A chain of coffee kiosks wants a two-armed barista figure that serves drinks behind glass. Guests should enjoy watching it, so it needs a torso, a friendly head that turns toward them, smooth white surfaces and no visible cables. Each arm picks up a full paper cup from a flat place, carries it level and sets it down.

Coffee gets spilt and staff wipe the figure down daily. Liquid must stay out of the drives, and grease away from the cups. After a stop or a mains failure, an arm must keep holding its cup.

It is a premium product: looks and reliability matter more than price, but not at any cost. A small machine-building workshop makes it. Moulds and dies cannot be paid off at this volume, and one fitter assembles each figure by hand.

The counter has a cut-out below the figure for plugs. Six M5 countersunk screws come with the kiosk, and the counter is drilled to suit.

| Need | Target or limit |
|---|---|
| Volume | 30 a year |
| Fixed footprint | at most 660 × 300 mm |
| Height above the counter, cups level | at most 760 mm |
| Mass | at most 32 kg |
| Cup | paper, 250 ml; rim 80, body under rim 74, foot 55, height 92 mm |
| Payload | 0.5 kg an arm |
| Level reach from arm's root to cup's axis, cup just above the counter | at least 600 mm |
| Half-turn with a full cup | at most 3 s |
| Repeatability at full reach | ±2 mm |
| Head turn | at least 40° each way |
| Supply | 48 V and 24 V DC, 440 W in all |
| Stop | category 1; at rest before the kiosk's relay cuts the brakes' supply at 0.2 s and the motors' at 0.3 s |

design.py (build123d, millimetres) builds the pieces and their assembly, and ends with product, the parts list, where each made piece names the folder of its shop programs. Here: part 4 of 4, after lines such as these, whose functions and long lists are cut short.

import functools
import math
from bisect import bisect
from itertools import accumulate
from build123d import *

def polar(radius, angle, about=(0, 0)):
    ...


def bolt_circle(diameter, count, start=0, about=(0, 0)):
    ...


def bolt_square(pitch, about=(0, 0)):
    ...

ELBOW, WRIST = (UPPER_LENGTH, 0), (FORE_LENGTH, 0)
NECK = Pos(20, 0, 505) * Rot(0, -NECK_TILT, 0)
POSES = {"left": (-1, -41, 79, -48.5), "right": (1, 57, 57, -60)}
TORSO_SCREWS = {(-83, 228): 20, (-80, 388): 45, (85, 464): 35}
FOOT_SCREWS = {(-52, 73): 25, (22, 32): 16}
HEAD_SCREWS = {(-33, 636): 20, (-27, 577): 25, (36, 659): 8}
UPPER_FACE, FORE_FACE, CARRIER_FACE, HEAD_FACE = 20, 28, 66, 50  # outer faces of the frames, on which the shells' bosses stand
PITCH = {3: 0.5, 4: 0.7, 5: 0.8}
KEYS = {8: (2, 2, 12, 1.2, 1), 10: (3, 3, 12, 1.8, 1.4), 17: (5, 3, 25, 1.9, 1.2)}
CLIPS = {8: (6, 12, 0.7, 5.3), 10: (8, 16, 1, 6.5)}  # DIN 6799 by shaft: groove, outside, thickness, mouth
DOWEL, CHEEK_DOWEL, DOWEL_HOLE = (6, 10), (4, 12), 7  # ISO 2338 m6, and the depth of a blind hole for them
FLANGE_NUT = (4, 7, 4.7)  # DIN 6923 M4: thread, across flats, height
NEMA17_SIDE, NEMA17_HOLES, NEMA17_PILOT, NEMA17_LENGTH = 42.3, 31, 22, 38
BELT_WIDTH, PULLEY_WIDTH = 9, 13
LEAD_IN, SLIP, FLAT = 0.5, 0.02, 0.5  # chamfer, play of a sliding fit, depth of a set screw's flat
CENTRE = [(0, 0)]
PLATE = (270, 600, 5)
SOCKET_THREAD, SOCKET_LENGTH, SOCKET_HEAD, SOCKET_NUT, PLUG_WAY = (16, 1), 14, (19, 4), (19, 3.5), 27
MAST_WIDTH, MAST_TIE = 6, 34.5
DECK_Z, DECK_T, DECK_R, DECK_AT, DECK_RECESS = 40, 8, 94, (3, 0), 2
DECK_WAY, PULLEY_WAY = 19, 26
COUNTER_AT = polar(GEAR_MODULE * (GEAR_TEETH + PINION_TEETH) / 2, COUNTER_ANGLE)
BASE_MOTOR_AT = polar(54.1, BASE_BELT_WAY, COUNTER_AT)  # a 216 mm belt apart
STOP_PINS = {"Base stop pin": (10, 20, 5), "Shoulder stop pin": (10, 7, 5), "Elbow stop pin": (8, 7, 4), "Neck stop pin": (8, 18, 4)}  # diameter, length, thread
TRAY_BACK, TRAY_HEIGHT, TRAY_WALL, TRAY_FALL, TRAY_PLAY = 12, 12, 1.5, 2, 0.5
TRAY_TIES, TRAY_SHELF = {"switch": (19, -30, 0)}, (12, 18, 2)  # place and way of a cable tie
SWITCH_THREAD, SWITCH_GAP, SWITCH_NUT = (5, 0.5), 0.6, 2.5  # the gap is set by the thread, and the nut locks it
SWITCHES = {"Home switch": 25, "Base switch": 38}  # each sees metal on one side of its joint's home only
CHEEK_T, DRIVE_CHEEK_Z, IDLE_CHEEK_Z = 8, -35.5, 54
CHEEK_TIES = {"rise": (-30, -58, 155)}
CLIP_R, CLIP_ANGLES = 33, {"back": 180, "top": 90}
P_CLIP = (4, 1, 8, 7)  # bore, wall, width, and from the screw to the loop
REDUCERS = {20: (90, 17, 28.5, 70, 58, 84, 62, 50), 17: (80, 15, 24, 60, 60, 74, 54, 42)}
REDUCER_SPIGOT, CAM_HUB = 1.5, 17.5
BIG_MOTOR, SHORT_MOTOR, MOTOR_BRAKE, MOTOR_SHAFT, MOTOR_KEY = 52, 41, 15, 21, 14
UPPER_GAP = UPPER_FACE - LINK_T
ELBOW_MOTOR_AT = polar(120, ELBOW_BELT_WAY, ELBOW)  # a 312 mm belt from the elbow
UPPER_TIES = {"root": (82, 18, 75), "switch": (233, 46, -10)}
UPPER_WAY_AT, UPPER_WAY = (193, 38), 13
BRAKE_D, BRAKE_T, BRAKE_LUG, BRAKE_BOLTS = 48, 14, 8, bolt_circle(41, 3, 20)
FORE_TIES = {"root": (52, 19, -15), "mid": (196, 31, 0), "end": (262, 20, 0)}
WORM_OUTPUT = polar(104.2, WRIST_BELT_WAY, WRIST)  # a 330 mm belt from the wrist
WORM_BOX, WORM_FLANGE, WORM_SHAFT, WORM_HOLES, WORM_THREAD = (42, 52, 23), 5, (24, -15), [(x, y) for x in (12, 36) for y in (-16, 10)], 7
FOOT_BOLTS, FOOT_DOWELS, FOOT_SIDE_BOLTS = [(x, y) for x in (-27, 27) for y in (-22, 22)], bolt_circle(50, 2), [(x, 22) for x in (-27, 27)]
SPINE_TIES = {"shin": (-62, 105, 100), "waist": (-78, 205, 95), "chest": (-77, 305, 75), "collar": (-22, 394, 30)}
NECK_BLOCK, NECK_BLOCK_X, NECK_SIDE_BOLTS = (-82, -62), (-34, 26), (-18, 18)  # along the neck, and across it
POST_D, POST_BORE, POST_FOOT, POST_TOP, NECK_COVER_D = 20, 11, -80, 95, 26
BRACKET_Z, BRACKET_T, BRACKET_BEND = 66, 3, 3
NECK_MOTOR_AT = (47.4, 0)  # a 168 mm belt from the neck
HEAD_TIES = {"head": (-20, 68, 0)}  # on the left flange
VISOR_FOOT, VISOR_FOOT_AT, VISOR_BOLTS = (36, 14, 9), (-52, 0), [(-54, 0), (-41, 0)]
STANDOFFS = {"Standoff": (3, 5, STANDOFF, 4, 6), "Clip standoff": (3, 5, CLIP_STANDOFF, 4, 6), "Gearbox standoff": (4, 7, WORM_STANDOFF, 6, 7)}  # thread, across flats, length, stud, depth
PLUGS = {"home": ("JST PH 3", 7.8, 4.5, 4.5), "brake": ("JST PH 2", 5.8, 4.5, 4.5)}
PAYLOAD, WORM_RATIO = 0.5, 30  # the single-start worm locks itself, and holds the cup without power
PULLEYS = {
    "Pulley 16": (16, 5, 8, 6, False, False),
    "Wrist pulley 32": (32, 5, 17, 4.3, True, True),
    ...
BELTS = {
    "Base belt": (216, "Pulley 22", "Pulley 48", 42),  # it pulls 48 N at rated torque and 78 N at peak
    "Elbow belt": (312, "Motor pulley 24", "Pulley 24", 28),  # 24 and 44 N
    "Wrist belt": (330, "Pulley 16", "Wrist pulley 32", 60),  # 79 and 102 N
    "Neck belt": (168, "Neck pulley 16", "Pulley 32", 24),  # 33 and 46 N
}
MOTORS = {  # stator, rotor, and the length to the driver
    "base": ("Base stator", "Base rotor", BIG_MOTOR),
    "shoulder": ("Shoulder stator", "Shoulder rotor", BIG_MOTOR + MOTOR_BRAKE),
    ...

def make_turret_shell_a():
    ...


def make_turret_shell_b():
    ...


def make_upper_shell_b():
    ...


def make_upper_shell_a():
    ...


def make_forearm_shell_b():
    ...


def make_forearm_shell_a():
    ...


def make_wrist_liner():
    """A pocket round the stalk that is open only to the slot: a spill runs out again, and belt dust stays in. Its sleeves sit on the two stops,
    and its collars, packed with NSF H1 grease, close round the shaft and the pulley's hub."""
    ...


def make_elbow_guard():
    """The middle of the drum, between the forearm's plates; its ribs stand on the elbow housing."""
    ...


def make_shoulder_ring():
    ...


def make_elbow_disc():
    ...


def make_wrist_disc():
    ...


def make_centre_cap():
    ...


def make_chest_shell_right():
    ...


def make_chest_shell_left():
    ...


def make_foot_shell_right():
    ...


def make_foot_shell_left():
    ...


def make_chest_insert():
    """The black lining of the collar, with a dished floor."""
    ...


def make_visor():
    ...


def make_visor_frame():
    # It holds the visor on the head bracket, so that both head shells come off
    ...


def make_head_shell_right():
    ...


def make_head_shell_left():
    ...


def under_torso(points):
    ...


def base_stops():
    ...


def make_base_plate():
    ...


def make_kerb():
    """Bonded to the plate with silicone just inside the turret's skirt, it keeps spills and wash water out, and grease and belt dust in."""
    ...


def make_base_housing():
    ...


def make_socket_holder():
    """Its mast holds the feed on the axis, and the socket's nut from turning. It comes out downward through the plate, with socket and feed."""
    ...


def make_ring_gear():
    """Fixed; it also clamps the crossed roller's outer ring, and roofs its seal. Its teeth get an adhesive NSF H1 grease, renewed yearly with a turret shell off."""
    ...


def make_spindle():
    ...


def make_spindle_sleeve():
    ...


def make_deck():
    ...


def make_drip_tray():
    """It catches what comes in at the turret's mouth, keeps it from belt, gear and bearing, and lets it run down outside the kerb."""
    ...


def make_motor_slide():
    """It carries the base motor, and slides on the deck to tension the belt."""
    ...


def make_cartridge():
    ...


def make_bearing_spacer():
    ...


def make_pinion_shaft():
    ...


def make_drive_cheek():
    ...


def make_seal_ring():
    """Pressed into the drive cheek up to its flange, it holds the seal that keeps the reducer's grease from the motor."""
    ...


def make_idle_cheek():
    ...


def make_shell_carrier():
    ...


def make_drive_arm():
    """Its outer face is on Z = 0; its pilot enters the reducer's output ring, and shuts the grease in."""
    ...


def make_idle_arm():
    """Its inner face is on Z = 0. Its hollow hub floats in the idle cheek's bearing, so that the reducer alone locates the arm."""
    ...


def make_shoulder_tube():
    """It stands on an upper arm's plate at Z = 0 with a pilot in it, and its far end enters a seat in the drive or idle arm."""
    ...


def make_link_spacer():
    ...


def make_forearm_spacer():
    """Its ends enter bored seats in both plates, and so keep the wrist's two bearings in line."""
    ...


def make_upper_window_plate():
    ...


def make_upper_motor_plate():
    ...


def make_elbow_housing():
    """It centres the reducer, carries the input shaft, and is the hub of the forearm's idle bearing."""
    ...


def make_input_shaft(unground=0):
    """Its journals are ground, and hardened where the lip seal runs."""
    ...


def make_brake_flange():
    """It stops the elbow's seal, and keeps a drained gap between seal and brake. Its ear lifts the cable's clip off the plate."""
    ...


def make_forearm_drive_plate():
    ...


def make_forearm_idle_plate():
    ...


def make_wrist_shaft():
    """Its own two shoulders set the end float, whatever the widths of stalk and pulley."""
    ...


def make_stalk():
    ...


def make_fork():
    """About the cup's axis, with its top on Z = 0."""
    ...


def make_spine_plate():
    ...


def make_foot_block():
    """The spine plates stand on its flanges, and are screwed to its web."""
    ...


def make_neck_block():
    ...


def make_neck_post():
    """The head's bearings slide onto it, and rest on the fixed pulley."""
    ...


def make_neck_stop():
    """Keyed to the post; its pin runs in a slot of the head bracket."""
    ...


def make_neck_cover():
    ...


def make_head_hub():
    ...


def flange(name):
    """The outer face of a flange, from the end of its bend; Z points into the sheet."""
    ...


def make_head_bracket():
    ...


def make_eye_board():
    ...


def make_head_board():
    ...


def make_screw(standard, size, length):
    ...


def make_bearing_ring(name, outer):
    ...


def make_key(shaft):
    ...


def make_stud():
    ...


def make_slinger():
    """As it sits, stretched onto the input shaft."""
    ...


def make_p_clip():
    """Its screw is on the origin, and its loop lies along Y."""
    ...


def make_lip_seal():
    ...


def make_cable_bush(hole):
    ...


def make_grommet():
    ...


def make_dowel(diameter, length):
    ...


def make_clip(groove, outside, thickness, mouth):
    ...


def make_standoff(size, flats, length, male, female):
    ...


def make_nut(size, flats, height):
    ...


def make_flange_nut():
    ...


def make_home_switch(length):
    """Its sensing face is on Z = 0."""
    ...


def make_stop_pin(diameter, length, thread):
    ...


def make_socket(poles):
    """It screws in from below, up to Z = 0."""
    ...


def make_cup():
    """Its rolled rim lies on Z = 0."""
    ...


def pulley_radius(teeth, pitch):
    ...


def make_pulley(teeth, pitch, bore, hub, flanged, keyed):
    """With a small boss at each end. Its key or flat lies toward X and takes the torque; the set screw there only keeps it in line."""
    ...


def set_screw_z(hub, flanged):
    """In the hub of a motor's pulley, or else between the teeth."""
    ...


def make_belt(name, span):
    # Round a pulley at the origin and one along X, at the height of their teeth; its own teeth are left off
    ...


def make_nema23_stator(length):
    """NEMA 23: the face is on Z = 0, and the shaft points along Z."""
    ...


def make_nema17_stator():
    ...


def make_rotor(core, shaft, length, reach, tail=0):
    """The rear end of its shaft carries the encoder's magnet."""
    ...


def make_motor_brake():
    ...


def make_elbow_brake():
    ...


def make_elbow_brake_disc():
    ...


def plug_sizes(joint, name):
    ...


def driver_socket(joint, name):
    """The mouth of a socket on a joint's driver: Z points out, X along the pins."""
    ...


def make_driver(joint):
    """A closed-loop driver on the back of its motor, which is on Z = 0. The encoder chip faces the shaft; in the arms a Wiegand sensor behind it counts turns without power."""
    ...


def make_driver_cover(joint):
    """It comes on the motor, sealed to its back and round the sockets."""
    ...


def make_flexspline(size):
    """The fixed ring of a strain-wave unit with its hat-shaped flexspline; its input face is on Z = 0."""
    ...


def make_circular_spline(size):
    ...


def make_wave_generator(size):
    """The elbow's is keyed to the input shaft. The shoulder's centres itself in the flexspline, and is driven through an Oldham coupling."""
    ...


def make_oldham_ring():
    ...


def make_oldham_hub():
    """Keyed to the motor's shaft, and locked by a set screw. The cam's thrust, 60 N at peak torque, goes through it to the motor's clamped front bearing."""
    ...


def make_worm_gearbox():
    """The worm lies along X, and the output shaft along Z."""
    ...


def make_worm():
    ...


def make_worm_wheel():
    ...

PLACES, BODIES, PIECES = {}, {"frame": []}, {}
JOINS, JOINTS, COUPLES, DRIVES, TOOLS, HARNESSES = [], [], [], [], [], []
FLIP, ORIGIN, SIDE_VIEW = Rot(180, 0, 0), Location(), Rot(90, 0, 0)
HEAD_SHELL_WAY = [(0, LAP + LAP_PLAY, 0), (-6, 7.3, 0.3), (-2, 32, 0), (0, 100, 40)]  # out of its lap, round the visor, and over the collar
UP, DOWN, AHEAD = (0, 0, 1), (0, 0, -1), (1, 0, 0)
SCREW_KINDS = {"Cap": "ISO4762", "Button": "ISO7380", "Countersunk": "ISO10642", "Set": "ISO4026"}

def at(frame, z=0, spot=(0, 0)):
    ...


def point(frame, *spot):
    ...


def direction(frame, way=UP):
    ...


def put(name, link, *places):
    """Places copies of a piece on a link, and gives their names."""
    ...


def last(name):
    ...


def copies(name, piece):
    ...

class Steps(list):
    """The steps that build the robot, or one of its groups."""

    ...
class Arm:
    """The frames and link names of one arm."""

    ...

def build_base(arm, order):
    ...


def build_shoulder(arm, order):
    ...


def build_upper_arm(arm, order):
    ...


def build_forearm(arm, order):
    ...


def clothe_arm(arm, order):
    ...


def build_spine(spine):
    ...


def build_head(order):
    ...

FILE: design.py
def clothe_body(order):
    halves = (("left", 1), ("right", -1))
    for half, way in halves:
        torso = Steps()
        torso.fit(f"Foot shell {half}", "frame", ORIGIN)
        torso.fit(f"Chest shell {half}", "frame", ORIGIN, way=(0, -way, 0), glue=f"Foot shell {half}")  # bonded while both are screwed to a spare spine plate; then filled, sanded and painted as one
        order.group(f"torso {half}", torso, SIDE_VIEW, (0, 0, way), 140)
        order.shell_screws("frame", SIDE_VIEW, UPPER_FACE, TORSO_SCREWS | FOOT_SCREWS, way)
    order.fit("Visor frame", "head", ORIGIN, way=direction(NECK, (-1, 0, 0)), travel=80)
    order.screws("Cap screw M3x12", "head", at(NECK, BRACKET_Z + BRACKET_T + VISOR_FOOT[2]), VISOR_BOLTS)
    order.fit("Visor", "head", ORIGIN, way=(-1, 0, 0), glue="Visor frame")
    for half, way in halves:
        order.append({"put": put(f"Head shell {half}", "head", ORIGIN), "path": [[x, -way * y, z] for x, y, z in HEAD_SHELL_WAY]})
        order.shell_screws("head", SIDE_VIEW, HEAD_FACE, HEAD_SCREWS, way, 3)


# ================================================================ wiring
BUS_LIFT, LEAD_LIFT = 2.4, 1.8  # from a plate to the middle of the bundle that is tied to it
LOGIC_AMPS, BRAKE_AMPS = 0.26, 0.17  # of an arm's four drivers and four switches, and of one brake
EYE_LINK = (("+5V", "red"), ("GND", "black"), ("DATA", "white"), ("CLOCK", "yellow"))


def plug(joint, name):
    mouth = PLACES[f"{joint.title()} driver"][-1] * driver_socket(joint, name)
    end = {"on": last(f"{joint.title()} driver"), "by": plug_sizes(joint, name)[0], "at": point(mouth), "out": direction(mouth), "row": direction(mouth, AHEAD)}
    return end | ({} if name in PLUGS else {"keyed": "in and out are wired alike"})


def lead(name, spot, way):
    return {"on": last(name), "by": "lead", "at": point(PLACES[name][-1], *spot), "out": direction(PLACES[name][-1], way)}


def inlet(socket):
    return lead(socket, (0, 0, SOCKET_LENGTH), UP)


def tied(plate, face, ties, *names):
    return {name: {"tie": plate, "at": point(face, *ties[name][:2]), "along": direction(face, polar(1, ties[name][2]))} for name in names}


def clipped(first, *names):
    """Holds in the P-clips from that copy on."""
    clips = zip(names, enumerate(PLACES["P-clip"][first:], first + 1))
    return {name: {"by": f"P-clip-{k}", "at": point(clip, P_CLIP[3], 0, P_CLIP[0] / 2 + P_CLIP[1]), "along": direction(clip, (0, 1, 0))} for name, (k, clip) in clips}


def bus(amps, brakes=0, arm=True):
    """Fine-stranded PTFE wires. Across an arm's joint they lie loose in a braid, and only the CAN pair stays twisted."""
    cores = [("+48V" if arm else "+24V", "AWG20 red", amps), ("GND", "AWG20 black", round(amps + LOGIC_AMPS * arm, 2)), ("CANH", "AWG26 yellow", 0.05), ("CANL", "AWG26 green", 0.05)]
    cores += [("+24V", "AWG26 orange", LOGIC_AMPS), ("RUN", "AWG26 white", 0.02)] * arm
    if brakes:
        cores += [("SAFE_BRAKE+", "AWG26 violet", brakes * BRAKE_AMPS), ("SAFE_BRAKE-", "AWG26 grey", brakes * BRAKE_AMPS)]
    return [[net, f"a.{k}", f"b.{k}", f"{wire} PTFE flex", load] for k, (net, wire, load) in enumerate(cores, 1)]


def braided(*run):
    return {"via": list(run), "cover": "braid"}


def twisted(*run):
    return {"via": list(run), "cover": "twisted"}


def harness(name, after, first, second, wires, runs, holds=None):
    HARNESSES.append({"name": name, "after": after, "ends": {"a": first, "b": second}, "holds": holds or {}, "runs": runs, "wires": wires})
    return HARNESSES[-1]


def via(frame, *spots):
    return [point(frame, *spot) for spot in spots]


def wire_arm(arm):
    def home(joint, switch, back, after, run, holds=None):
        number = len(PLACES[switch]) - back
        tip = PLACES[switch][number - 1]
        tail = {"on": f"{switch}-{number}", "by": "lead", "at": point(tip, 0, 0, -SWITCHES[switch]), "out": direction(tip, DOWN)}
        wires = [[net, f"a.{k + 1}", f"b.{k + 1}", f"AWG26 {colour}", 0.01] for k, (net, colour) in enumerate((("+24V", "brown"), ("HOME", "black"), ("GND", "blue")))]
        harness(f"{arm.name} {joint} switch", after, tail, plug(joint, "home"), wires, [["a", *run, "b"]], holds)

    shoulder, upper, fore = arm.shoulder, arm.upper, arm.fore
    on_upper = functools.partial(tied, last("Upper window plate"), at(upper, -UPPER_FACE - BUS_LIFT), UPPER_TIES)
    on_fore = lambda lift, *names: tied(last("Forearm drive plate"), at(fore, -FORE_FACE - lift), FORE_TIES, *names)
    elbow_clips = len(PLACES["P-clip"]) - 2
    base_done, shoulder_open, arm_done = arm.base_done, f"P-clip-{elbow_clips}", last("Elbow belt")

    # The feed rises on the base's axis, and spreads the swing over a free loop under the shoulder motor.
    holds = {"mast": {"tie": last("Socket holder"), "at": point(arm.foot, 0, 0, MAST_TIE), "along": UP}}
    holds |= tied(last("Drive cheek"), at(shoulder, DRIVE_CHEEK_Z + CHEEK_T + BUS_LIFT), CHEEK_TIES, "rise")
    loop = via(shoulder, (0, -100, 0), (-1, -58, 8), (17, -36, 12), (35, -50, 2), (18, -66, -14), (-8, -66, -22))
    runs = [twisted("a", 16, "mast"), braided("mast", 210, *loop, "rise"), twisted("rise", 44, *via(shoulder, (-51, -44, -24)), "b")]
    harness(f"{arm.name} feed", base_done, inlet("Arm socket"), plug("base", "in"), bus(4.2, brakes=2), runs, holds)
    harness(f"{arm.name} shoulder bus", shoulder_open, plug("base", "out"), plug("shoulder", "in"), bus(3.3, brakes=2), [twisted("a", 60, *via(shoulder, (-55, -12, 4), (-40, -11, 8)), "b")])

    holds = {"root": on_upper("root")["root"] | {"after": arm_done}} | clipped(elbow_clips - len(CLIP_ANGLES), *CLIP_ANGLES)
    runs = [
        braided("a", 90, *via(shoulder, (-35, 2, 8), (-36, -20, -4), (-39, -20, -20)), "back", 63, *via(shoulder, (-30, 28, -25)), "top", 92, *via(upper, (48, -12, -24), (70, -12, -23)), "root"),
        twisted("root", 38, "b"),
    ]
    harness(f"{arm.name} elbow bus", shoulder_open, plug("shoulder", "out"), plug("elbow", "in") | {"after": arm_done}, bus(1.7, brakes=1), runs, holds)

    runs = [
        twisted("a", 39, "elbow"),
        braided("elbow", 138, *via(arm.elbow, (-3, 33, -33), (19, 27, -33), (30, 8, -33), (27, -13, -33)), "forearm", 35, "root"),
        twisted("root", 95, *via(fore, (97, 32, -26), (101, 32, -4)), "b"),
        ["output", 50, "elbow"],
        ["root", 60, *via(fore, (63, 12, -31), (55, 5, -31)), "brake"],
    ]
    wrist = harness(f"{arm.name} wrist bus", arm_done, plug("elbow", "out"), plug("wrist", "in"), bus(0.5), runs, clipped(elbow_clips, "elbow", "forearm") | on_fore(BUS_LIFT, "root"))
    wrist["ends"] |= {"output": plug("elbow", "brake"), "brake": lead("Elbow brake", (BRAKE_D / 2, 0, -2), AHEAD)}
    wrist["wires"] += [[net, f"output.{k}", f"brake.{k}", "AWG26 grey PTFE flex", BRAKE_AMPS] for k, net in ((1, "BRAKE+"), (2, "BRAKE-"))]

    on_tray = tied(last("Drip tray"), at(arm.turret, DECK_Z + DECK_T + TRAY_HEIGHT + LEAD_LIFT), TRAY_TIES, "switch")
    inside = tied(last("Upper window plate"), at(upper, LEAD_LIFT - UPPER_GAP), UPPER_TIES, "switch")
    home("base", "Base switch", 0, base_done, [60, *via(shoulder, (52, -80, 30)), "switch", 75, *via(shoulder, (0, -76, 31), (4, -52, 33))], on_tray)
    home("shoulder", "Home switch", 2, last("Shell carrier"), [90, *via(shoulder, (36, -8, 27), (26, -42, 41))])
    home("elbow", "Home switch", 1, arm_done, [75, *via(upper, (280, 42, -12)), "switch", 75, *via(upper, (205, 40, -8), (*UPPER_WAY_AT, -18))], inside)
    home("wrist", "Home switch", 0, arm_done, [62, "end", 69, "mid", 128, *via(fore, (112, 38, -26), (108, 41, -6))], on_fore(LEAD_LIFT, "end", "mid"))


def wire_head():
    done, cheek = "Neck circlip-1", at(NECK, BRACKET_Z) * flange("left side")
    holds = tied("Spine plate-1", at(SIDE_VIEW, BUS_LIFT - UPPER_GAP), SPINE_TIES, *SPINE_TIES) | tied("Head bracket-1", at(cheek, BRACKET_T + BUS_LIFT), HEAD_TIES, "head")
    neck = via(NECK, (0, 0, NECK_BLOCK[0]), (0, 0, POST_TOP), (-6, -8, 128), (-8, -32, 140))
    run = twisted("a", 95, "shin", 104, [-67, 13, 150], "waist", 102, "chest", 110, [-52, 13, 364], "collar", 360, *neck, "head", 70, point(NECK, 37, -25, 148), "b")
    harness("torso feed", done, inlet("Bus socket"), plug("neck", "in") | {"fitted_in_place": True}, bus(0.5, arm=False), [run], holds)  # the bare crimps pass the post
    head_board = lambda ref: {"board": "Head board-1", "ref": ref}
    harness("head bus", done, plug("neck", "out"), head_board("J1"), bus(0.1, arm=False), [twisted("a", 70, *via(NECK, (30, 0, 148), (12, 8, 135)), "b")])
    wires = [[net, f"a.{k + 1}", f"b.{k + 1}", f"AWG26 {colour}", 0.15 if k < 2 else 0.01] for k, (net, colour) in enumerate(EYE_LINK)]
    for k, side, length, colour in ((1, "left", 85, "red"), (2, "right", 55, "white")):
        latch, blank = [f"LATCH_{side[0].upper()}>LATCH", "a.5", "b.5", "AWG26 blue", 0.01], ["BLANK", "a.6", "b.6", "AWG26 green", 0.01]
        harness(f"{side} eye", done, head_board(f"J{k + 1}") | {"keyed": f"{colour} housings"}, {"board": f"Eye board-{k}", "ref": "J1"}, [*wires, latch, blank], [["a", length, "b"]])


# ================================================================ bill of materials
ALUMINIUM, STEEL = "aluminium 6061-T6", "steel C45"


def made(material, finish, *names):
    for name in names:
        PIECES[name] = {"folder": name.lower().replace(" ", "_"), "material": material, "finish": finish}


def bought(what, material, finish, grams):
    for name, mass in grams.items():
        PIECES[name] = {"bought": what, "material": material, "finish": finish, "grams": mass}


def threads(name, size, spans, pitch=None, male=False):
    PIECES[name].setdefault("threads", []).extend({"male": male, "d": size, "pitch": pitch or PITCH[size], "from": list(a), "to": list(b)} for a, b in spans)


def upright(spots, z0, z1):
    return [((*spot, z0), (*spot, z1)) for spot in spots]


def list_pieces():
    made("PA12", "white paint", *[name for name in PLACES if " shell " in name], "Centre cap", "Elbow guard", "Drip tray")
    made("PA12", "white plastic", "Socket holder")
    made("PA12", "black paint", "Chest insert", "Visor frame", "Wrist liner")
    made("acrylic", "black plastic", "Shoulder ring", "Elbow disc", "Wrist disc", "Kerb")
    made("acrylic", "#0b0b14 clear", "Visor")
    made("acetal (POM)", "white plastic", "Fork")
    made("acetal (POM)", "black plastic", "Neck cover")
    made("mild steel S235", "black paint", "Base plate")
    made("mild steel S235", "zinc steel", "Shell carrier", "Motor slide", "Neck stop")
    made(STEEL, "blackened steel", "Pinion shaft")
    made("alloy steel 42CrMo4", "blackened steel", "Ring gear")
    made("stainless steel 420", "stainless steel", "Input shaft")
    made("stainless steel 303", "stainless steel", "Wrist shaft", "Neck post")
    made(ALUMINIUM, "aluminium", "Base housing", "Spindle", "Spindle sleeve", "Deck", "Cartridge", "Drive cheek", "Idle cheek", "Drive arm", "Idle arm", "Shoulder tube", "Link spacer")
    made(ALUMINIUM, "aluminium", "Elbow housing", "Seal ring", "Spine plate", "Foot block", "Neck block", "Head hub", "Upper window plate", "Upper motor plate")
    made(ALUMINIUM, "aluminium", "Bearing spacer", "Forearm spacer", "Forearm drive plate", "Forearm idle plate", "Brake flange")
    made("aluminium 7075-T6", "aluminium", "Stalk")
    made("aluminium 5052-H32", "aluminium", "Head bracket")
    made("FR4", "green plastic", "Head board")
    made("FR4", "black plastic", "Eye board")

    PIECES.update({name: {"bought": f"{SCREW_KINDS[name.split()[0]]} {name.split()[-1]}"} for name in PLACES if " screw " in name})
    for name in PLACES:
        if name.startswith("Button screw"):
            PIECES[name]["finish"] = "stainless steel"
    PIECES.update({f"Bearing {size} {ring}": {"bought": f"BEARING {size}"} for size in ("698", "6900", "6803") for ring in ("inner", "outer")})
    standard = {"Dowel": "ISO2338 6x10", "Cheek dowel": "ISO2338 4x12", "Shaft clip": "DIN6799 6", "Pinion clip": "DIN6799 8", "Switch nut": "ISO4035 M5x0.5", "Stud": "ROD M5x25", "Slinger": "ORING 7.5x1.5"}
    PIECES.update({name: {"bought": what} for name, what in standard.items()})
    bought("parallel key DIN 6885 A 2x2x12", "steel", "steel", {"Key 2x2x12": 0.4})
    bought("parallel key DIN 6885 A 3x3x12", "steel", "steel", {"Key 3x3x12": 0.8})
    bought("low parallel key DIN 6885-3 A 5x3x25", "steel", "steel", {"Key 5x3x25": 2.8})
    bought("flange nut DIN 6923 M4", "steel", "zinc steel", {"Flange nut": 1.4})
    bought(f"nylon P-clip for a {P_CLIP[0]} mm bundle, M3", "PA6", "black plastic", {"P-clip": 0.3})
    bought("flanged ball bearing F6802-2RS 15x24x5", "steel", "steel", {"Bearing F6802 inner": 3, "Bearing F6802 outer": 5})
    bought("thin-section ball bearing with snap ring 6808-2RS NR 40x52x7", "steel", "steel", {"Bearing 6808NR inner": 14, "Bearing 6808NR outer": 21})
    bought("thin-section ball bearing 6808-2RS 40x52x7", "steel", "steel", {"Bearing 6808 inner": 14, "Bearing 6808 outer": 19})
    bought("sealed crossed roller bearing RB6013UU 60x90x13", "steel", "steel", {"Crossed roller inner": 110, "Crossed roller outer": 190})
    bought("rotary shaft seal 8x15x3 NBR", "rubber NBR", "black rubber", {"Lip seal": 0.6})
    for hole in (POST_BORE, UPPER_WAY, DECK_WAY):
        bought(f"ribbed nylon cable bush {hole} x {hole - 2}", "PA6", "black plastic", {f"Cable bush {hole}": round(0.03 * hole, 1)})
    bought("oval rubber grommet 38 x 20 for a 4 mm plate", "rubber NBR", "black rubber", {"Grommet": 1})
    bought("circlip DIN 471 17x1", "spring steel", "blackened steel", {"Neck circlip": 0.8})
    for name, (diameter, length, thread) in STOP_PINS.items():
        bought(f"hardened threaded stop pin {diameter}x{length} M{thread}", "steel", "blackened steel", {name: round(diameter**2 * length / 150)})
        threads(name, thread, upright(CENTRE, 0, -thread), male=True)
    bought("hex standoff M3x8 male-female", "brass", "brass", {"Standoff": 1.3})
    bought("hex standoff M3x10 male-female", "brass", "brass", {"Clip standoff": 1.6})
    bought("hex standoff M4x10 male-female", "steel", "zinc steel", {"Gearbox standoff": 3.2})
    bought("inductive proximity switch M5, 1 mm on all metals, NPN 24 V 10 mA, with lead", "stainless steel", "stainless steel", {"Home switch": 5})
    bought("inductive proximity switch M5, long body, 1 mm on all metals, NPN 24 V 10 mA, with lead", "stainless steel", "stainless steel", {"Base switch": 7})
    bought("push-pull panel socket 4-pole M16 7 A, with potted leads", "brass", "chrome", {"Bus socket": 20})
    bought("push-pull panel socket 8-pole M16 7 A 60 V, with potted leads", "brass", "chrome", {"Arm socket": 20})
    bought("panel nut M16x1, 19 across flats", "brass", "chrome", {"Socket nut": 3})
    threads("Socket nut", SOCKET_THREAD[0], upright(CENTRE, 0, SOCKET_NUT[1]), SOCKET_THREAD[1])
    for name, (length, pulley, _, _) in BELTS.items():
        pitch = PULLEYS[pulley][1]
        bought(f"timing belt HTD {length}-{pitch}M-{BELT_WIDTH}", "rubber", "black rubber", {name: round(length * pitch * 0.0073)})
    for name, (teeth, pitch, bore, hub, flanged, keyed) in PULLEYS.items():
        what, z = f"timing pulley HTD {pitch}M {teeth} teeth, {'flanged' if flanged else 'without flanges'}, {'keyed bore' if keyed else 'D-bore'} {bore}", set_screw_z(hub, flanged)
        bought(what, "aluminium", "aluminium", {name: round((teeth * pitch) ** 2 / 405) + 2})
        threads(name, 3, [((bore / 2 + (KEYS[bore][4] if keyed else -FLAT), 0, z), (bore / 2 + 4.5 if z > PULLEY_WIDTH else pulley_radius(teeth, pitch), 0, z))])
    for size, hub, grams in ((20, "keyed Oldham input hub", (360, 350, 85, 10, 30)), (17, "keyed input hub", (260, 245, 65))):
        parts = (f"Flexspline {size}", f"Circular spline {size}", f"Wave generator {size}", "Oldham ring", "Oldham hub")
        bought(f"strain wave reducer size {size}, 50:1, hat type with crossed roller and {hub}", "steel", "steel", dict(zip(parts, grams)))
        threads(f"Circular spline {size}", 3, upright(bolt_circle(REDUCERS[size][6], 6, 50), -REDUCERS[size][2], 7 - REDUCERS[size][2]))
    for joint, what, grams, others in (
        ("base", "closed-loop stepper motor NEMA 23 1.1 N m", (470, 180, 35, 8), {}),
        ("shoulder", "closed-loop stepper motor NEMA 23 1.1 N m, keyed shaft, front bearing clamped for 100 N of thrust, spring brake 0.62 N m", (470, 200, 35, 9), {"Motor brake": 220}),
        ("elbow", "closed-loop stepper motor NEMA 23 0.6 N m", (340, 130, 35, 8), {}),
        ("wrist", f"closed-loop stepper motor NEMA 17 0.4 N m, worm gearbox {WORM_RATIO}:1", (200, 80, 20, 4), {"Worm gearbox": 130, "Worm wheel": 35}),
        ("neck", "closed-loop stepper motor NEMA 17 0.4 N m", (200, 70, 20), {}),
    ):
        unit = f"{what}, with CAN driver {'24 V' if joint == 'neck' else '48 V under a splash cover, separate logic supply and battery-free multi-turn absolute encoder'}"
        bought(unit, "steel", "blackened steel", dict(zip(MOTORS[joint][:2], grams)) | others)
        bought(unit, "FR4", "green plastic", {f"{joint.title()} driver": grams[2]})
        if joint != "neck":
            bought(unit, "PA6", "black plastic", {f"{joint.title()} driver cover": grams[3]})
    bought("spring-applied brake 0.32 N m 24 V 4 W", "steel", "blackened steel", {"Elbow brake": 135, "Elbow brake disc": 15})
    bought("paper cup 250 ml", "paper", "#ece8dc paint", {"Cup": 7})
    PIECES["Cup"]["prop"] = True
    for name, (size, _, length, male, female) in STANDOFFS.items():
        threads(name, size, upright(CENTRE, 0, -male), male=True)
        threads(name, size, upright(CENTRE, length, length - female))
    for name, length in SWITCHES.items():
        threads(name, SWITCH_THREAD[0], upright(CENTRE, 0, -length), SWITCH_THREAD[1], True)
    for name in ("Bus socket", "Arm socket"):
        threads(name, SOCKET_THREAD[0], upright(CENTRE, 0, SOCKET_LENGTH), SOCKET_THREAD[1], True)
    for name in ("Neck stator", "Wrist stator"):
        threads(name, 3, upright(bolt_square(NEMA17_HOLES), 0, -5))
    threads("Oldham hub", 3, [((4 + KEYS[8][4], 0, CHEEK_T - MOTOR_KEY), (CAM_HUB / 2, 0, CHEEK_T - MOTOR_KEY))])
    threads("Flange nut", 4, upright(CENTRE, 0, FLANGE_NUT[2]))
    threads("Worm gearbox", 4, upright(WORM_HOLES, -WORM_BOX[2] / 2, WORM_THREAD - WORM_BOX[2] / 2))


def move(seconds, neck, **arms):
    """Each arm's base, shoulder and elbow; its wrist keeps the fork level."""
    angles = {"neck": neck}
    for name, (base, shoulder, elbow) in arms.items():
        angles |= {f"{name} base": base, f"{name} shoulder": shoulder, f"{name} elbow": elbow, f"{name} wrist": -shoulder - elbow}
    return {"move": angles, "seconds": seconds}


def build_robot():
    order, arms = Steps(), [Arm(name) for name in POSES]
    order.append({"put": put("Base plate", "frame", ORIGIN)})  # on an open stand; the counter too has a cut-out under it
    order.fit("Base stop pin", "frame", *[Pos(*spot, PLATE[2]) for spot in base_stops()])
    order.fit("Dowel", "frame", *[Pos(spot) for spot in under_torso(FOOT_DOWELS)], press="Base plate")
    for arm in arms:
        build_base(arm, order)
        build_shoulder(arm, order)
        build_upper_arm(arm, order)
        build_forearm(arm, order)
        wire_arm(arm)
        clothe_arm(arm, order)
    figure = Steps()
    build_spine(figure)
    build_head(figure)
    wire_head()
    clothe_body(figure)
    order.group("torso and head", figure, ORIGIN, travel=520)
    order.screws("Countersunk screw M5x16", "frame", ORIGIN, under_torso(FOOT_BOLTS), FLIP)
    order.fit("Cup", "left fork", PLACES["Fork"][0], travel=100)
    JOINS.append(["Cup-1", "Fork-1", "rests"])
    list_pieces()
    return order


if __name__ == "__main__":
    order = build_robot()
    assembly = Compound(children=[
        *copies("Base plate", make_base_plate()),  # Base plate
        *copies("Base housing", make_base_housing()),  # Base housing
        *copies("Kerb", make_kerb()),  # Kerb
        *copies("Socket holder", make_socket_holder()),  # Socket holder
        *copies("Spindle", make_spindle()),  # Spindle
        *copies("Spindle sleeve", make_spindle_sleeve()),  # Spindle sleeve
        *copies("Ring gear", make_ring_gear()),  # Ring gear
        *copies("Deck", make_deck()),  # Deck
        *copies("Drip tray", make_drip_tray()),  # Drip tray
        *copies("Cartridge", make_cartridge()),  # Cartridge
        *copies("Bearing spacer", make_bearing_spacer()),  # Bearing spacer
        *copies("Pinion shaft", make_pinion_shaft()),  # Pinion shaft
        *copies("Motor slide", make_motor_slide()),  # Motor slide
        *copies("Drive cheek", make_drive_cheek()),  # Drive cheek
        *copies("Seal ring", make_seal_ring()),  # Seal ring
        *copies("Drive arm", make_drive_arm()),  # Drive arm
        *copies("Idle cheek", make_idle_cheek()),  # Idle cheek
        *copies("Shell carrier", make_shell_carrier()),  # Shell carrier
        *copies("Idle arm", make_idle_arm()),  # Idle arm
        *copies("Elbow housing", make_elbow_housing()),  # Elbow housing
        *copies("Input shaft", make_input_shaft()),  # Input shaft
        *copies("Upper motor plate", make_upper_motor_plate()),  # Upper motor plate
        *copies("Link spacer", make_link_spacer()),  # Link spacer
        *copies("Upper window plate", make_upper_window_plate()),  # Upper window plate
        *copies("Shoulder tube", make_shoulder_tube()),  # Shoulder tube
        *copies("Elbow guard", make_elbow_guard()),  # Elbow guard
        *copies("Forearm drive plate", make_forearm_drive_plate()),  # Forearm drive plate
        *copies("Forearm spacer", make_forearm_spacer()),  # Forearm spacer
        *copies("Wrist shaft", make_wrist_shaft()),  # Wrist shaft
        *copies("Stalk", make_stalk()),  # Stalk
        *copies("Wrist liner", make_wrist_liner()),  # Wrist liner
        *copies("Brake flange", make_brake_flange()),  # Brake flange
        *copies("Forearm idle plate", make_forearm_idle_plate()),  # Forearm idle plate
        *copies("Upper shell a", make_upper_shell_a()),  # Upper shell a
        *copies("Upper shell b", make_upper_shell_b()),  # Upper shell b
        *copies("Forearm shell a", make_forearm_shell_a()),  # Forearm shell a
        *copies("Turret shell a", make_turret_shell_a()),  # Turret shell a
        *copies("Shoulder ring", make_shoulder_ring()),  # Shoulder ring
        *copies("Centre cap", make_centre_cap()),  # Centre cap

        *copies("Elbow disc", make_elbow_disc()),  # Elbow disc
        *copies("Wrist disc", make_wrist_disc()),  # Wrist disc
        *copies("Forearm shell b", make_forearm_shell_b()),  # Forearm shell b
        *copies("Turret shell b", make_turret_shell_b()),  # Turret shell b
        *copies("Fork", make_fork()),  # Fork
        *copies("Spine plate", make_spine_plate()),  # Spine plate
        *copies("Foot block", make_foot_block()),  # Foot block
        *copies("Neck block", make_neck_block()),  # Neck block
        *copies("Neck post", make_neck_post()),  # Neck post
        *copies("Chest insert", make_chest_insert()),  # Chest insert
        *copies("Neck cover", make_neck_cover()),  # Neck cover
        *copies("Neck stop", make_neck_stop()),  # Neck stop
        *copies("Head bracket", make_head_bracket()),  # Head bracket
        *copies("Head board", make_head_board()),  # Head board
        *copies("Eye board", make_eye_board()),  # Eye board
        *copies("Head hub", make_head_hub()),  # Head hub
        *copies("Foot shell left", make_foot_shell_left()),  # Foot shell left
        *copies("Chest shell left", make_chest_shell_left()),  # Chest shell left
        *copies("Foot shell right", make_foot_shell_right()),  # Foot shell right
        *copies("Chest shell right", make_chest_shell_right()),  # Chest shell right
        *copies("Visor frame", make_visor_frame()),  # Visor frame
        *copies("Visor", make_visor()),  # Visor
        *copies("Head shell left", make_head_shell_left()),  # Head shell left
        *copies("Head shell right", make_head_shell_right()),  # Head shell right
        *copies("Dowel", make_dowel(*DOWEL)),  # Dowel
        *copies("Cheek dowel", make_dowel(*CHEEK_DOWEL)),  # Cheek dowel
        *copies("Key 2x2x12", make_key(8)),  # Key 2x2x12
        *copies("Key 3x3x12", make_key(10)),  # Key 3x3x12
        *copies("Key 5x3x25", make_key(17)),  # Key 5x3x25
        *copies("Stud", make_stud()),  # Stud
        *copies("Flange nut", make_flange_nut()),  # Flange nut
        *copies("P-clip", make_p_clip()),  # P-clip
        *copies("Base stop pin", make_stop_pin(*STOP_PINS["Base stop pin"])),  # Base stop pin
        *copies("Bus socket", make_socket(4)),  # Bus socket
        *copies("Arm socket", make_socket(8)),  # Arm socket
        *copies("Socket nut", make_nut(SOCKET_THREAD[0], *SOCKET_NUT)),  # Socket nut
        *copies("Crossed roller inner", make_bearing_ring("RB6013", False)),  # Crossed roller inner
        *copies("Crossed roller outer", make_bearing_ring("RB6013", True)),  # Crossed roller outer
        *copies("Cable bush 19", make_cable_bush(DECK_WAY)),  # Cable bush 19
        *copies("Bearing 698 inner", make_bearing_ring("698", False)),  # Bearing 698 inner
        *copies("Bearing 698 outer", make_bearing_ring("698", True)),  # Bearing 698 outer
        *copies("Bearing 6900 inner", make_bearing_ring("6900", False)),  # Bearing 6900 inner
        *copies("Bearing 6900 outer", make_bearing_ring("6900", True)),  # Bearing 6900 outer
        *copies("Bearing F6802 inner", make_bearing_ring("F6802", False)),  # Bearing F6802 inner
        *copies("Bearing F6802 outer", make_bearing_ring("F6802", True)),  # Bearing F6802 outer
        *copies("Bearing 6808NR inner", make_bearing_ring("6808NR", False)),  # Bearing 6808NR inner
        *copies("Bearing 6808NR outer", make_bearing_ring("6808NR", True)),  # Bearing 6808NR outer
        *copies("Pulley 48", make_pulley(*PULLEYS["Pulley 48"])),  # Pulley 48
        *copies("Shaft clip", make_clip(*CLIPS[8])),  # Shaft clip
        *copies("Pinion clip", make_clip(*CLIPS[10])),  # Pinion clip
        *copies("Home switch", make_home_switch(SWITCHES["Home switch"])),  # Home switch
        *copies("Base switch", make_home_switch(SWITCHES["Base switch"])),  # Base switch
        *copies("Switch nut", make_nut(SWITCH_THREAD[0], 8, SWITCH_NUT)),  # Switch nut
        *copies("Lip seal", make_lip_seal()),  # Lip seal
        *copies("Slinger", make_slinger()),  # Slinger
        *copies("Base stator", make_nema23_stator(BIG_MOTOR)),  # Base stator
        *copies("Base rotor", make_rotor(30, 8, BIG_MOTOR, MOTOR_SHAFT)),  # Base rotor
        *copies("Base driver", make_driver("base")),  # Base driver
        *copies("Base driver cover", make_driver_cover("base")),  # Base driver cover
        *copies("Pulley 16", make_pulley(*PULLEYS["Pulley 16"])),  # Pulley 16
        *copies("Pulley 22", make_pulley(*PULLEYS["Pulley 22"])),  # Pulley 22
        *copies("Base belt", make_belt("Base belt", math.dist(BASE_MOTOR_AT, COUNTER_AT))),  # Base belt
        *copies("Shoulder stator", make_nema23_stator(BIG_MOTOR)),  # Shoulder stator
        *copies("Shoulder rotor", make_rotor(30, 8, BIG_MOTOR, MOTOR_SHAFT, MOTOR_BRAKE)),  # Shoulder rotor
        *copies("Shoulder driver", make_driver("shoulder")),  # Shoulder driver
        *copies("Shoulder driver cover", make_driver_cover("shoulder")),  # Shoulder driver cover
        *copies("Motor brake", make_motor_brake()),  # Motor brake
        *copies("Wave generator 20", make_wave_generator(20)),  # Wave generator 20
        *copies("Oldham ring", make_oldham_ring()),  # Oldham ring
        *copies("Oldham hub", make_oldham_hub()),  # Oldham hub
        *copies("Flexspline 20", make_flexspline(20)),  # Flexspline 20
        *copies("Circular spline 20", make_circular_spline(20)),  # Circular spline 20
        *copies("Bearing 6808 inner", make_bearing_ring("6808", False)),  # Bearing 6808 inner
        *copies("Bearing 6808 outer", make_bearing_ring("6808", True)),  # Bearing 6808 outer
        *copies("Shoulder stop pin", make_stop_pin(*STOP_PINS["Shoulder stop pin"])),  # Shoulder stop pin
        *copies("Pulley 24", make_pulley(*PULLEYS["Pulley 24"])),  # Pulley 24
        *copies("Motor pulley 24", make_pulley(*PULLEYS["Motor pulley 24"])),  # Motor pulley 24
        *copies("Wave generator 17", make_wave_generator(17)),  # Wave generator 17
        *copies("Elbow stop pin", make_stop_pin(*STOP_PINS["Elbow stop pin"])),  # Elbow stop pin
        *copies("Elbow stator", make_nema23_stator(SHORT_MOTOR)),  # Elbow stator
        *copies("Elbow rotor", make_rotor(30, 8, SHORT_MOTOR, MOTOR_SHAFT)),  # Elbow rotor
        *copies("Elbow driver", make_driver("elbow")),  # Elbow driver
        *copies("Elbow driver cover", make_driver_cover("elbow")),  # Elbow driver cover
        *copies("Flexspline 17", make_flexspline(17)),  # Flexspline 17
        *copies("Circular spline 17", make_circular_spline(17)),  # Circular spline 17
        *copies("Cable bush 13", make_cable_bush(UPPER_WAY)),  # Cable bush 13
        *copies("Grommet", make_grommet()),  # Grommet
        *copies("Bearing 6803 inner", make_bearing_ring("6803", False)),  # Bearing 6803 inner
        *copies("Bearing 6803 outer", make_bearing_ring("6803", True)),  # Bearing 6803 outer
        *copies("Wrist stator", make_nema17_stator()),  # Wrist stator
        *copies("Worm rotor", make_worm()),  # Worm rotor
        *copies("Wrist driver", make_driver("wrist")),  # Wrist driver
        *copies("Wrist driver cover", make_driver_cover("wrist")),  # Wrist driver cover
        *copies("Worm gearbox", make_worm_gearbox()),  # Worm gearbox
        *copies("Worm wheel", make_worm_wheel()),  # Worm wheel
        *copies("Gearbox standoff", make_standoff(*STANDOFFS["Gearbox standoff"])),  # Gearbox standoff
        *copies("Pulley 32", make_pulley(*PULLEYS["Pulley 32"])),  # Pulley 32
        *copies("Wrist pulley 32", make_pulley(*PULLEYS["Wrist pulley 32"])),  # Wrist pulley 32
        *copies("Wrist belt", make_belt("Wrist belt", math.dist(WORM_OUTPUT, WRIST))),  # Wrist belt
        *copies("Elbow brake", make_elbow_brake()),  # Elbow brake
        *copies("Elbow brake disc", make_elbow_brake_disc()),  # Elbow brake disc
        *copies("Elbow belt", make_belt("Elbow belt", math.dist(ELBOW_MOTOR_AT, ELBOW))),  # Elbow belt
        *copies("Cable bush 11", make_cable_bush(POST_BORE)),  # Cable bush 11
        *copies("Standoff", make_standoff(*STANDOFFS["Standoff"])),  # Standoff
        *copies("Clip standoff", make_standoff(*STANDOFFS["Clip standoff"])),  # Clip standoff
        *copies("Neck stator", make_nema17_stator()),  # Neck stator
        *copies("Neck rotor", make_rotor(22, 5, NEMA17_LENGTH, 20)),  # Neck rotor
        *copies("Neck driver", make_driver("neck")),  # Neck driver
        *copies("Neck pulley 16", make_pulley(*PULLEYS["Neck pulley 16"])),  # Neck pulley 16
        *copies("Neck circlip", make_clip(16.2, 20.8, 1, 2)),  # Neck circlip
        *copies("Neck stop pin", make_stop_pin(*STOP_PINS["Neck stop pin"])),  # Neck stop pin
        *copies("Neck belt", make_belt("Neck belt", NECK_MOTOR_AT[0])),  # Neck belt
        *copies("Cup", make_cup()),  # Cup
        *copies("Button screw M3x12", make_screw("ISO7380", 3, 12)),  # Button screw M3x12
        *copies("Button screw M3x20", make_screw("ISO7380", 3, 20)),  # Button screw M3x20
        *copies("Button screw M3x25", make_screw("ISO7380", 3, 25)),  # Button screw M3x25
        *copies("Button screw M3x6", make_screw("ISO7380", 3, 6)),  # Button screw M3x6
        *copies("Button screw M3x8", make_screw("ISO7380", 3, 8)),  # Button screw M3x8
        *copies("Button screw M4x10", make_screw("ISO7380", 4, 10)),  # Button screw M4x10
        *copies("Button screw M4x12", make_screw("ISO7380", 4, 12)),  # Button screw M4x12
        *copies("Button screw M4x16", make_screw("ISO7380", 4, 16)),  # Button screw M4x16
        *copies("Button screw M4x20", make_screw("ISO7380", 4, 20)),  # Button screw M4x20
        *copies("Button screw M4x25", make_screw("ISO7380", 4, 25)),  # Button screw M4x25
        *copies("Button screw M4x30", make_screw("ISO7380", 4, 30)),  # Button screw M4x30
        *copies("Button screw M4x35", make_screw("ISO7380", 4, 35)),  # Button screw M4x35
        *copies("Button screw M4x45", make_screw("ISO7380", 4, 45)),  # Button screw M4x45
        *copies("Button screw M4x8", make_screw("ISO7380", 4, 8)),  # Button screw M4x8
        *copies("Button screw M5x10", make_screw("ISO7380", 5, 10)),  # Button screw M5x10
        *copies("Button screw M5x12", make_screw("ISO7380", 5, 12)),  # Button screw M5x12
        *copies("Cap screw M3x12", make_screw("ISO4762", 3, 12)),  # Cap screw M3x12
        *copies("Cap screw M3x14", make_screw("ISO4762", 3, 14)),  # Cap screw M3x14
        *copies("Cap screw M3x25", make_screw("ISO4762", 3, 25)),  # Cap screw M3x25
        *copies("Cap screw M3x40", make_screw("ISO4762", 3, 40)),  # Cap screw M3x40
        *copies("Cap screw M3x6", make_screw("ISO4762", 3, 6)),  # Cap screw M3x6
        *copies("Cap screw M3x8", make_screw("ISO4762", 3, 8)),  # Cap screw M3x8
        *copies("Cap screw M4x10", make_screw("ISO4762", 4, 10)),  # Cap screw M4x10
        *copies("Cap screw M4x12", make_screw("ISO4762", 4, 12)),  # Cap screw M4x12
        *copies("Cap screw M4x16", make_screw("ISO4762", 4, 16)),  # Cap screw M4x16
        *copies("Cap screw M4x8", make_screw("ISO4762", 4, 8)),  # Cap screw M4x8
        *copies("Countersunk screw M3x10", make_screw("ISO10642", 3, 10)),  # Countersunk screw M3x10
        *copies("Countersunk screw M3x8", make_screw("ISO10642", 3, 8)),  # Countersunk screw M3x8
        *copies("Countersunk screw M4x10", make_screw("ISO10642", 4, 10)),  # Countersunk screw M4x10
        *copies("Countersunk screw M4x12", make_screw("ISO10642", 4, 12)),  # Countersunk screw M4x12
        *copies("Countersunk screw M4x16", make_screw("ISO10642", 4, 16)),  # Countersunk screw M4x16
        *copies("Countersunk screw M5x16", make_screw("ISO10642", 5, 16)),  # Countersunk screw M5x16
        *copies("Set screw M3x4", make_screw("ISO4026", 3, 4)),  # Set screw M3x4
        *copies("Set screw M4x6", make_screw("ISO4026", 4, 6)),  # Set screw M4x6
    ])
    product = {
        "name": "Two-armed barista robot",
        "yearly": 30,
        "pieces": PIECES,
        "bodies": BODIES,
        "joins": JOINS,
        "joints": JOINTS,
        "couples": COUPLES,
        "drives": DRIVES,
        "tools": TOOLS,
        "order": order,
        # Rails from the kiosk's cabinet, chained with ground and the CAN pair through the drivers, each on the back of its motor with its encoder:
        # +48V, the arms' motors, fused at 5 A an arm and in AWG20 only. Peaks: base 0.9 A, shoulder 1.6 A, elbow 1.2 A, wrist 0.5 A.
        # +24V, the arms' logic, fused at 1 A an arm: drivers, encoders and home switches, 0.26 A in all.
        # SAFE_BRAKE, 24 V for the two brakes of an arm, fused at 0.5 A: plus and minus each have a core and a contact of the safety relay of their own.
        # Shoulder and elbow driver only switch this pair on to their brake, by an isolated output, and can't feed it from another rail.
        # +24V, the torso, fused at 1 A: neck 0.4 A, and the head board, which ends that bus and gives the eyes 5 V, 0.2 A.
        # The figure works behind glass. Door switch and stop button drop RUN, on which the drivers brake to rest within 0.1 s and close the brakes.
        # Whatever the drivers do, the safety relay cuts SAFE_BRAKE after 0.2 s, and +48V and the torso's rail after 0.3 s (stop category 1).
        # The arms' encoders count turns without power. After a stop or a mains failure no arm goes home: it carries on from where it is, with its fork level.
        # The home switches give the zeros once, under a service key and with an empty fork (shoulder 78 degrees, wrist 61, elbow 45, base straight outward);
        # after that, each pass over a switch checks its joint against the encoder. Between its stops the neck's encoder is absolute.
        "harnesses": HARNESSES,
        "show": [
            {"light": True, "seconds": 0.3},
            move(1.2, 25, left=(-25, -6, 40), right=(20, 12, 12)),
            move(1.8, -20, left=(-115, -12, 50), right=(60, -8, 60)),
            move(1.2, 15, left=(-125, -34, 62), right=(95, 8, 20)),
            move(1.8, 0, left=(0, 0, 0), right=(0, 0, 0)),
        ],
        "stands": False,
        "mounted": ["Base plate-1"],
        "spec": {"grams": 27000, "volts": 48, "watts": 440},
    }
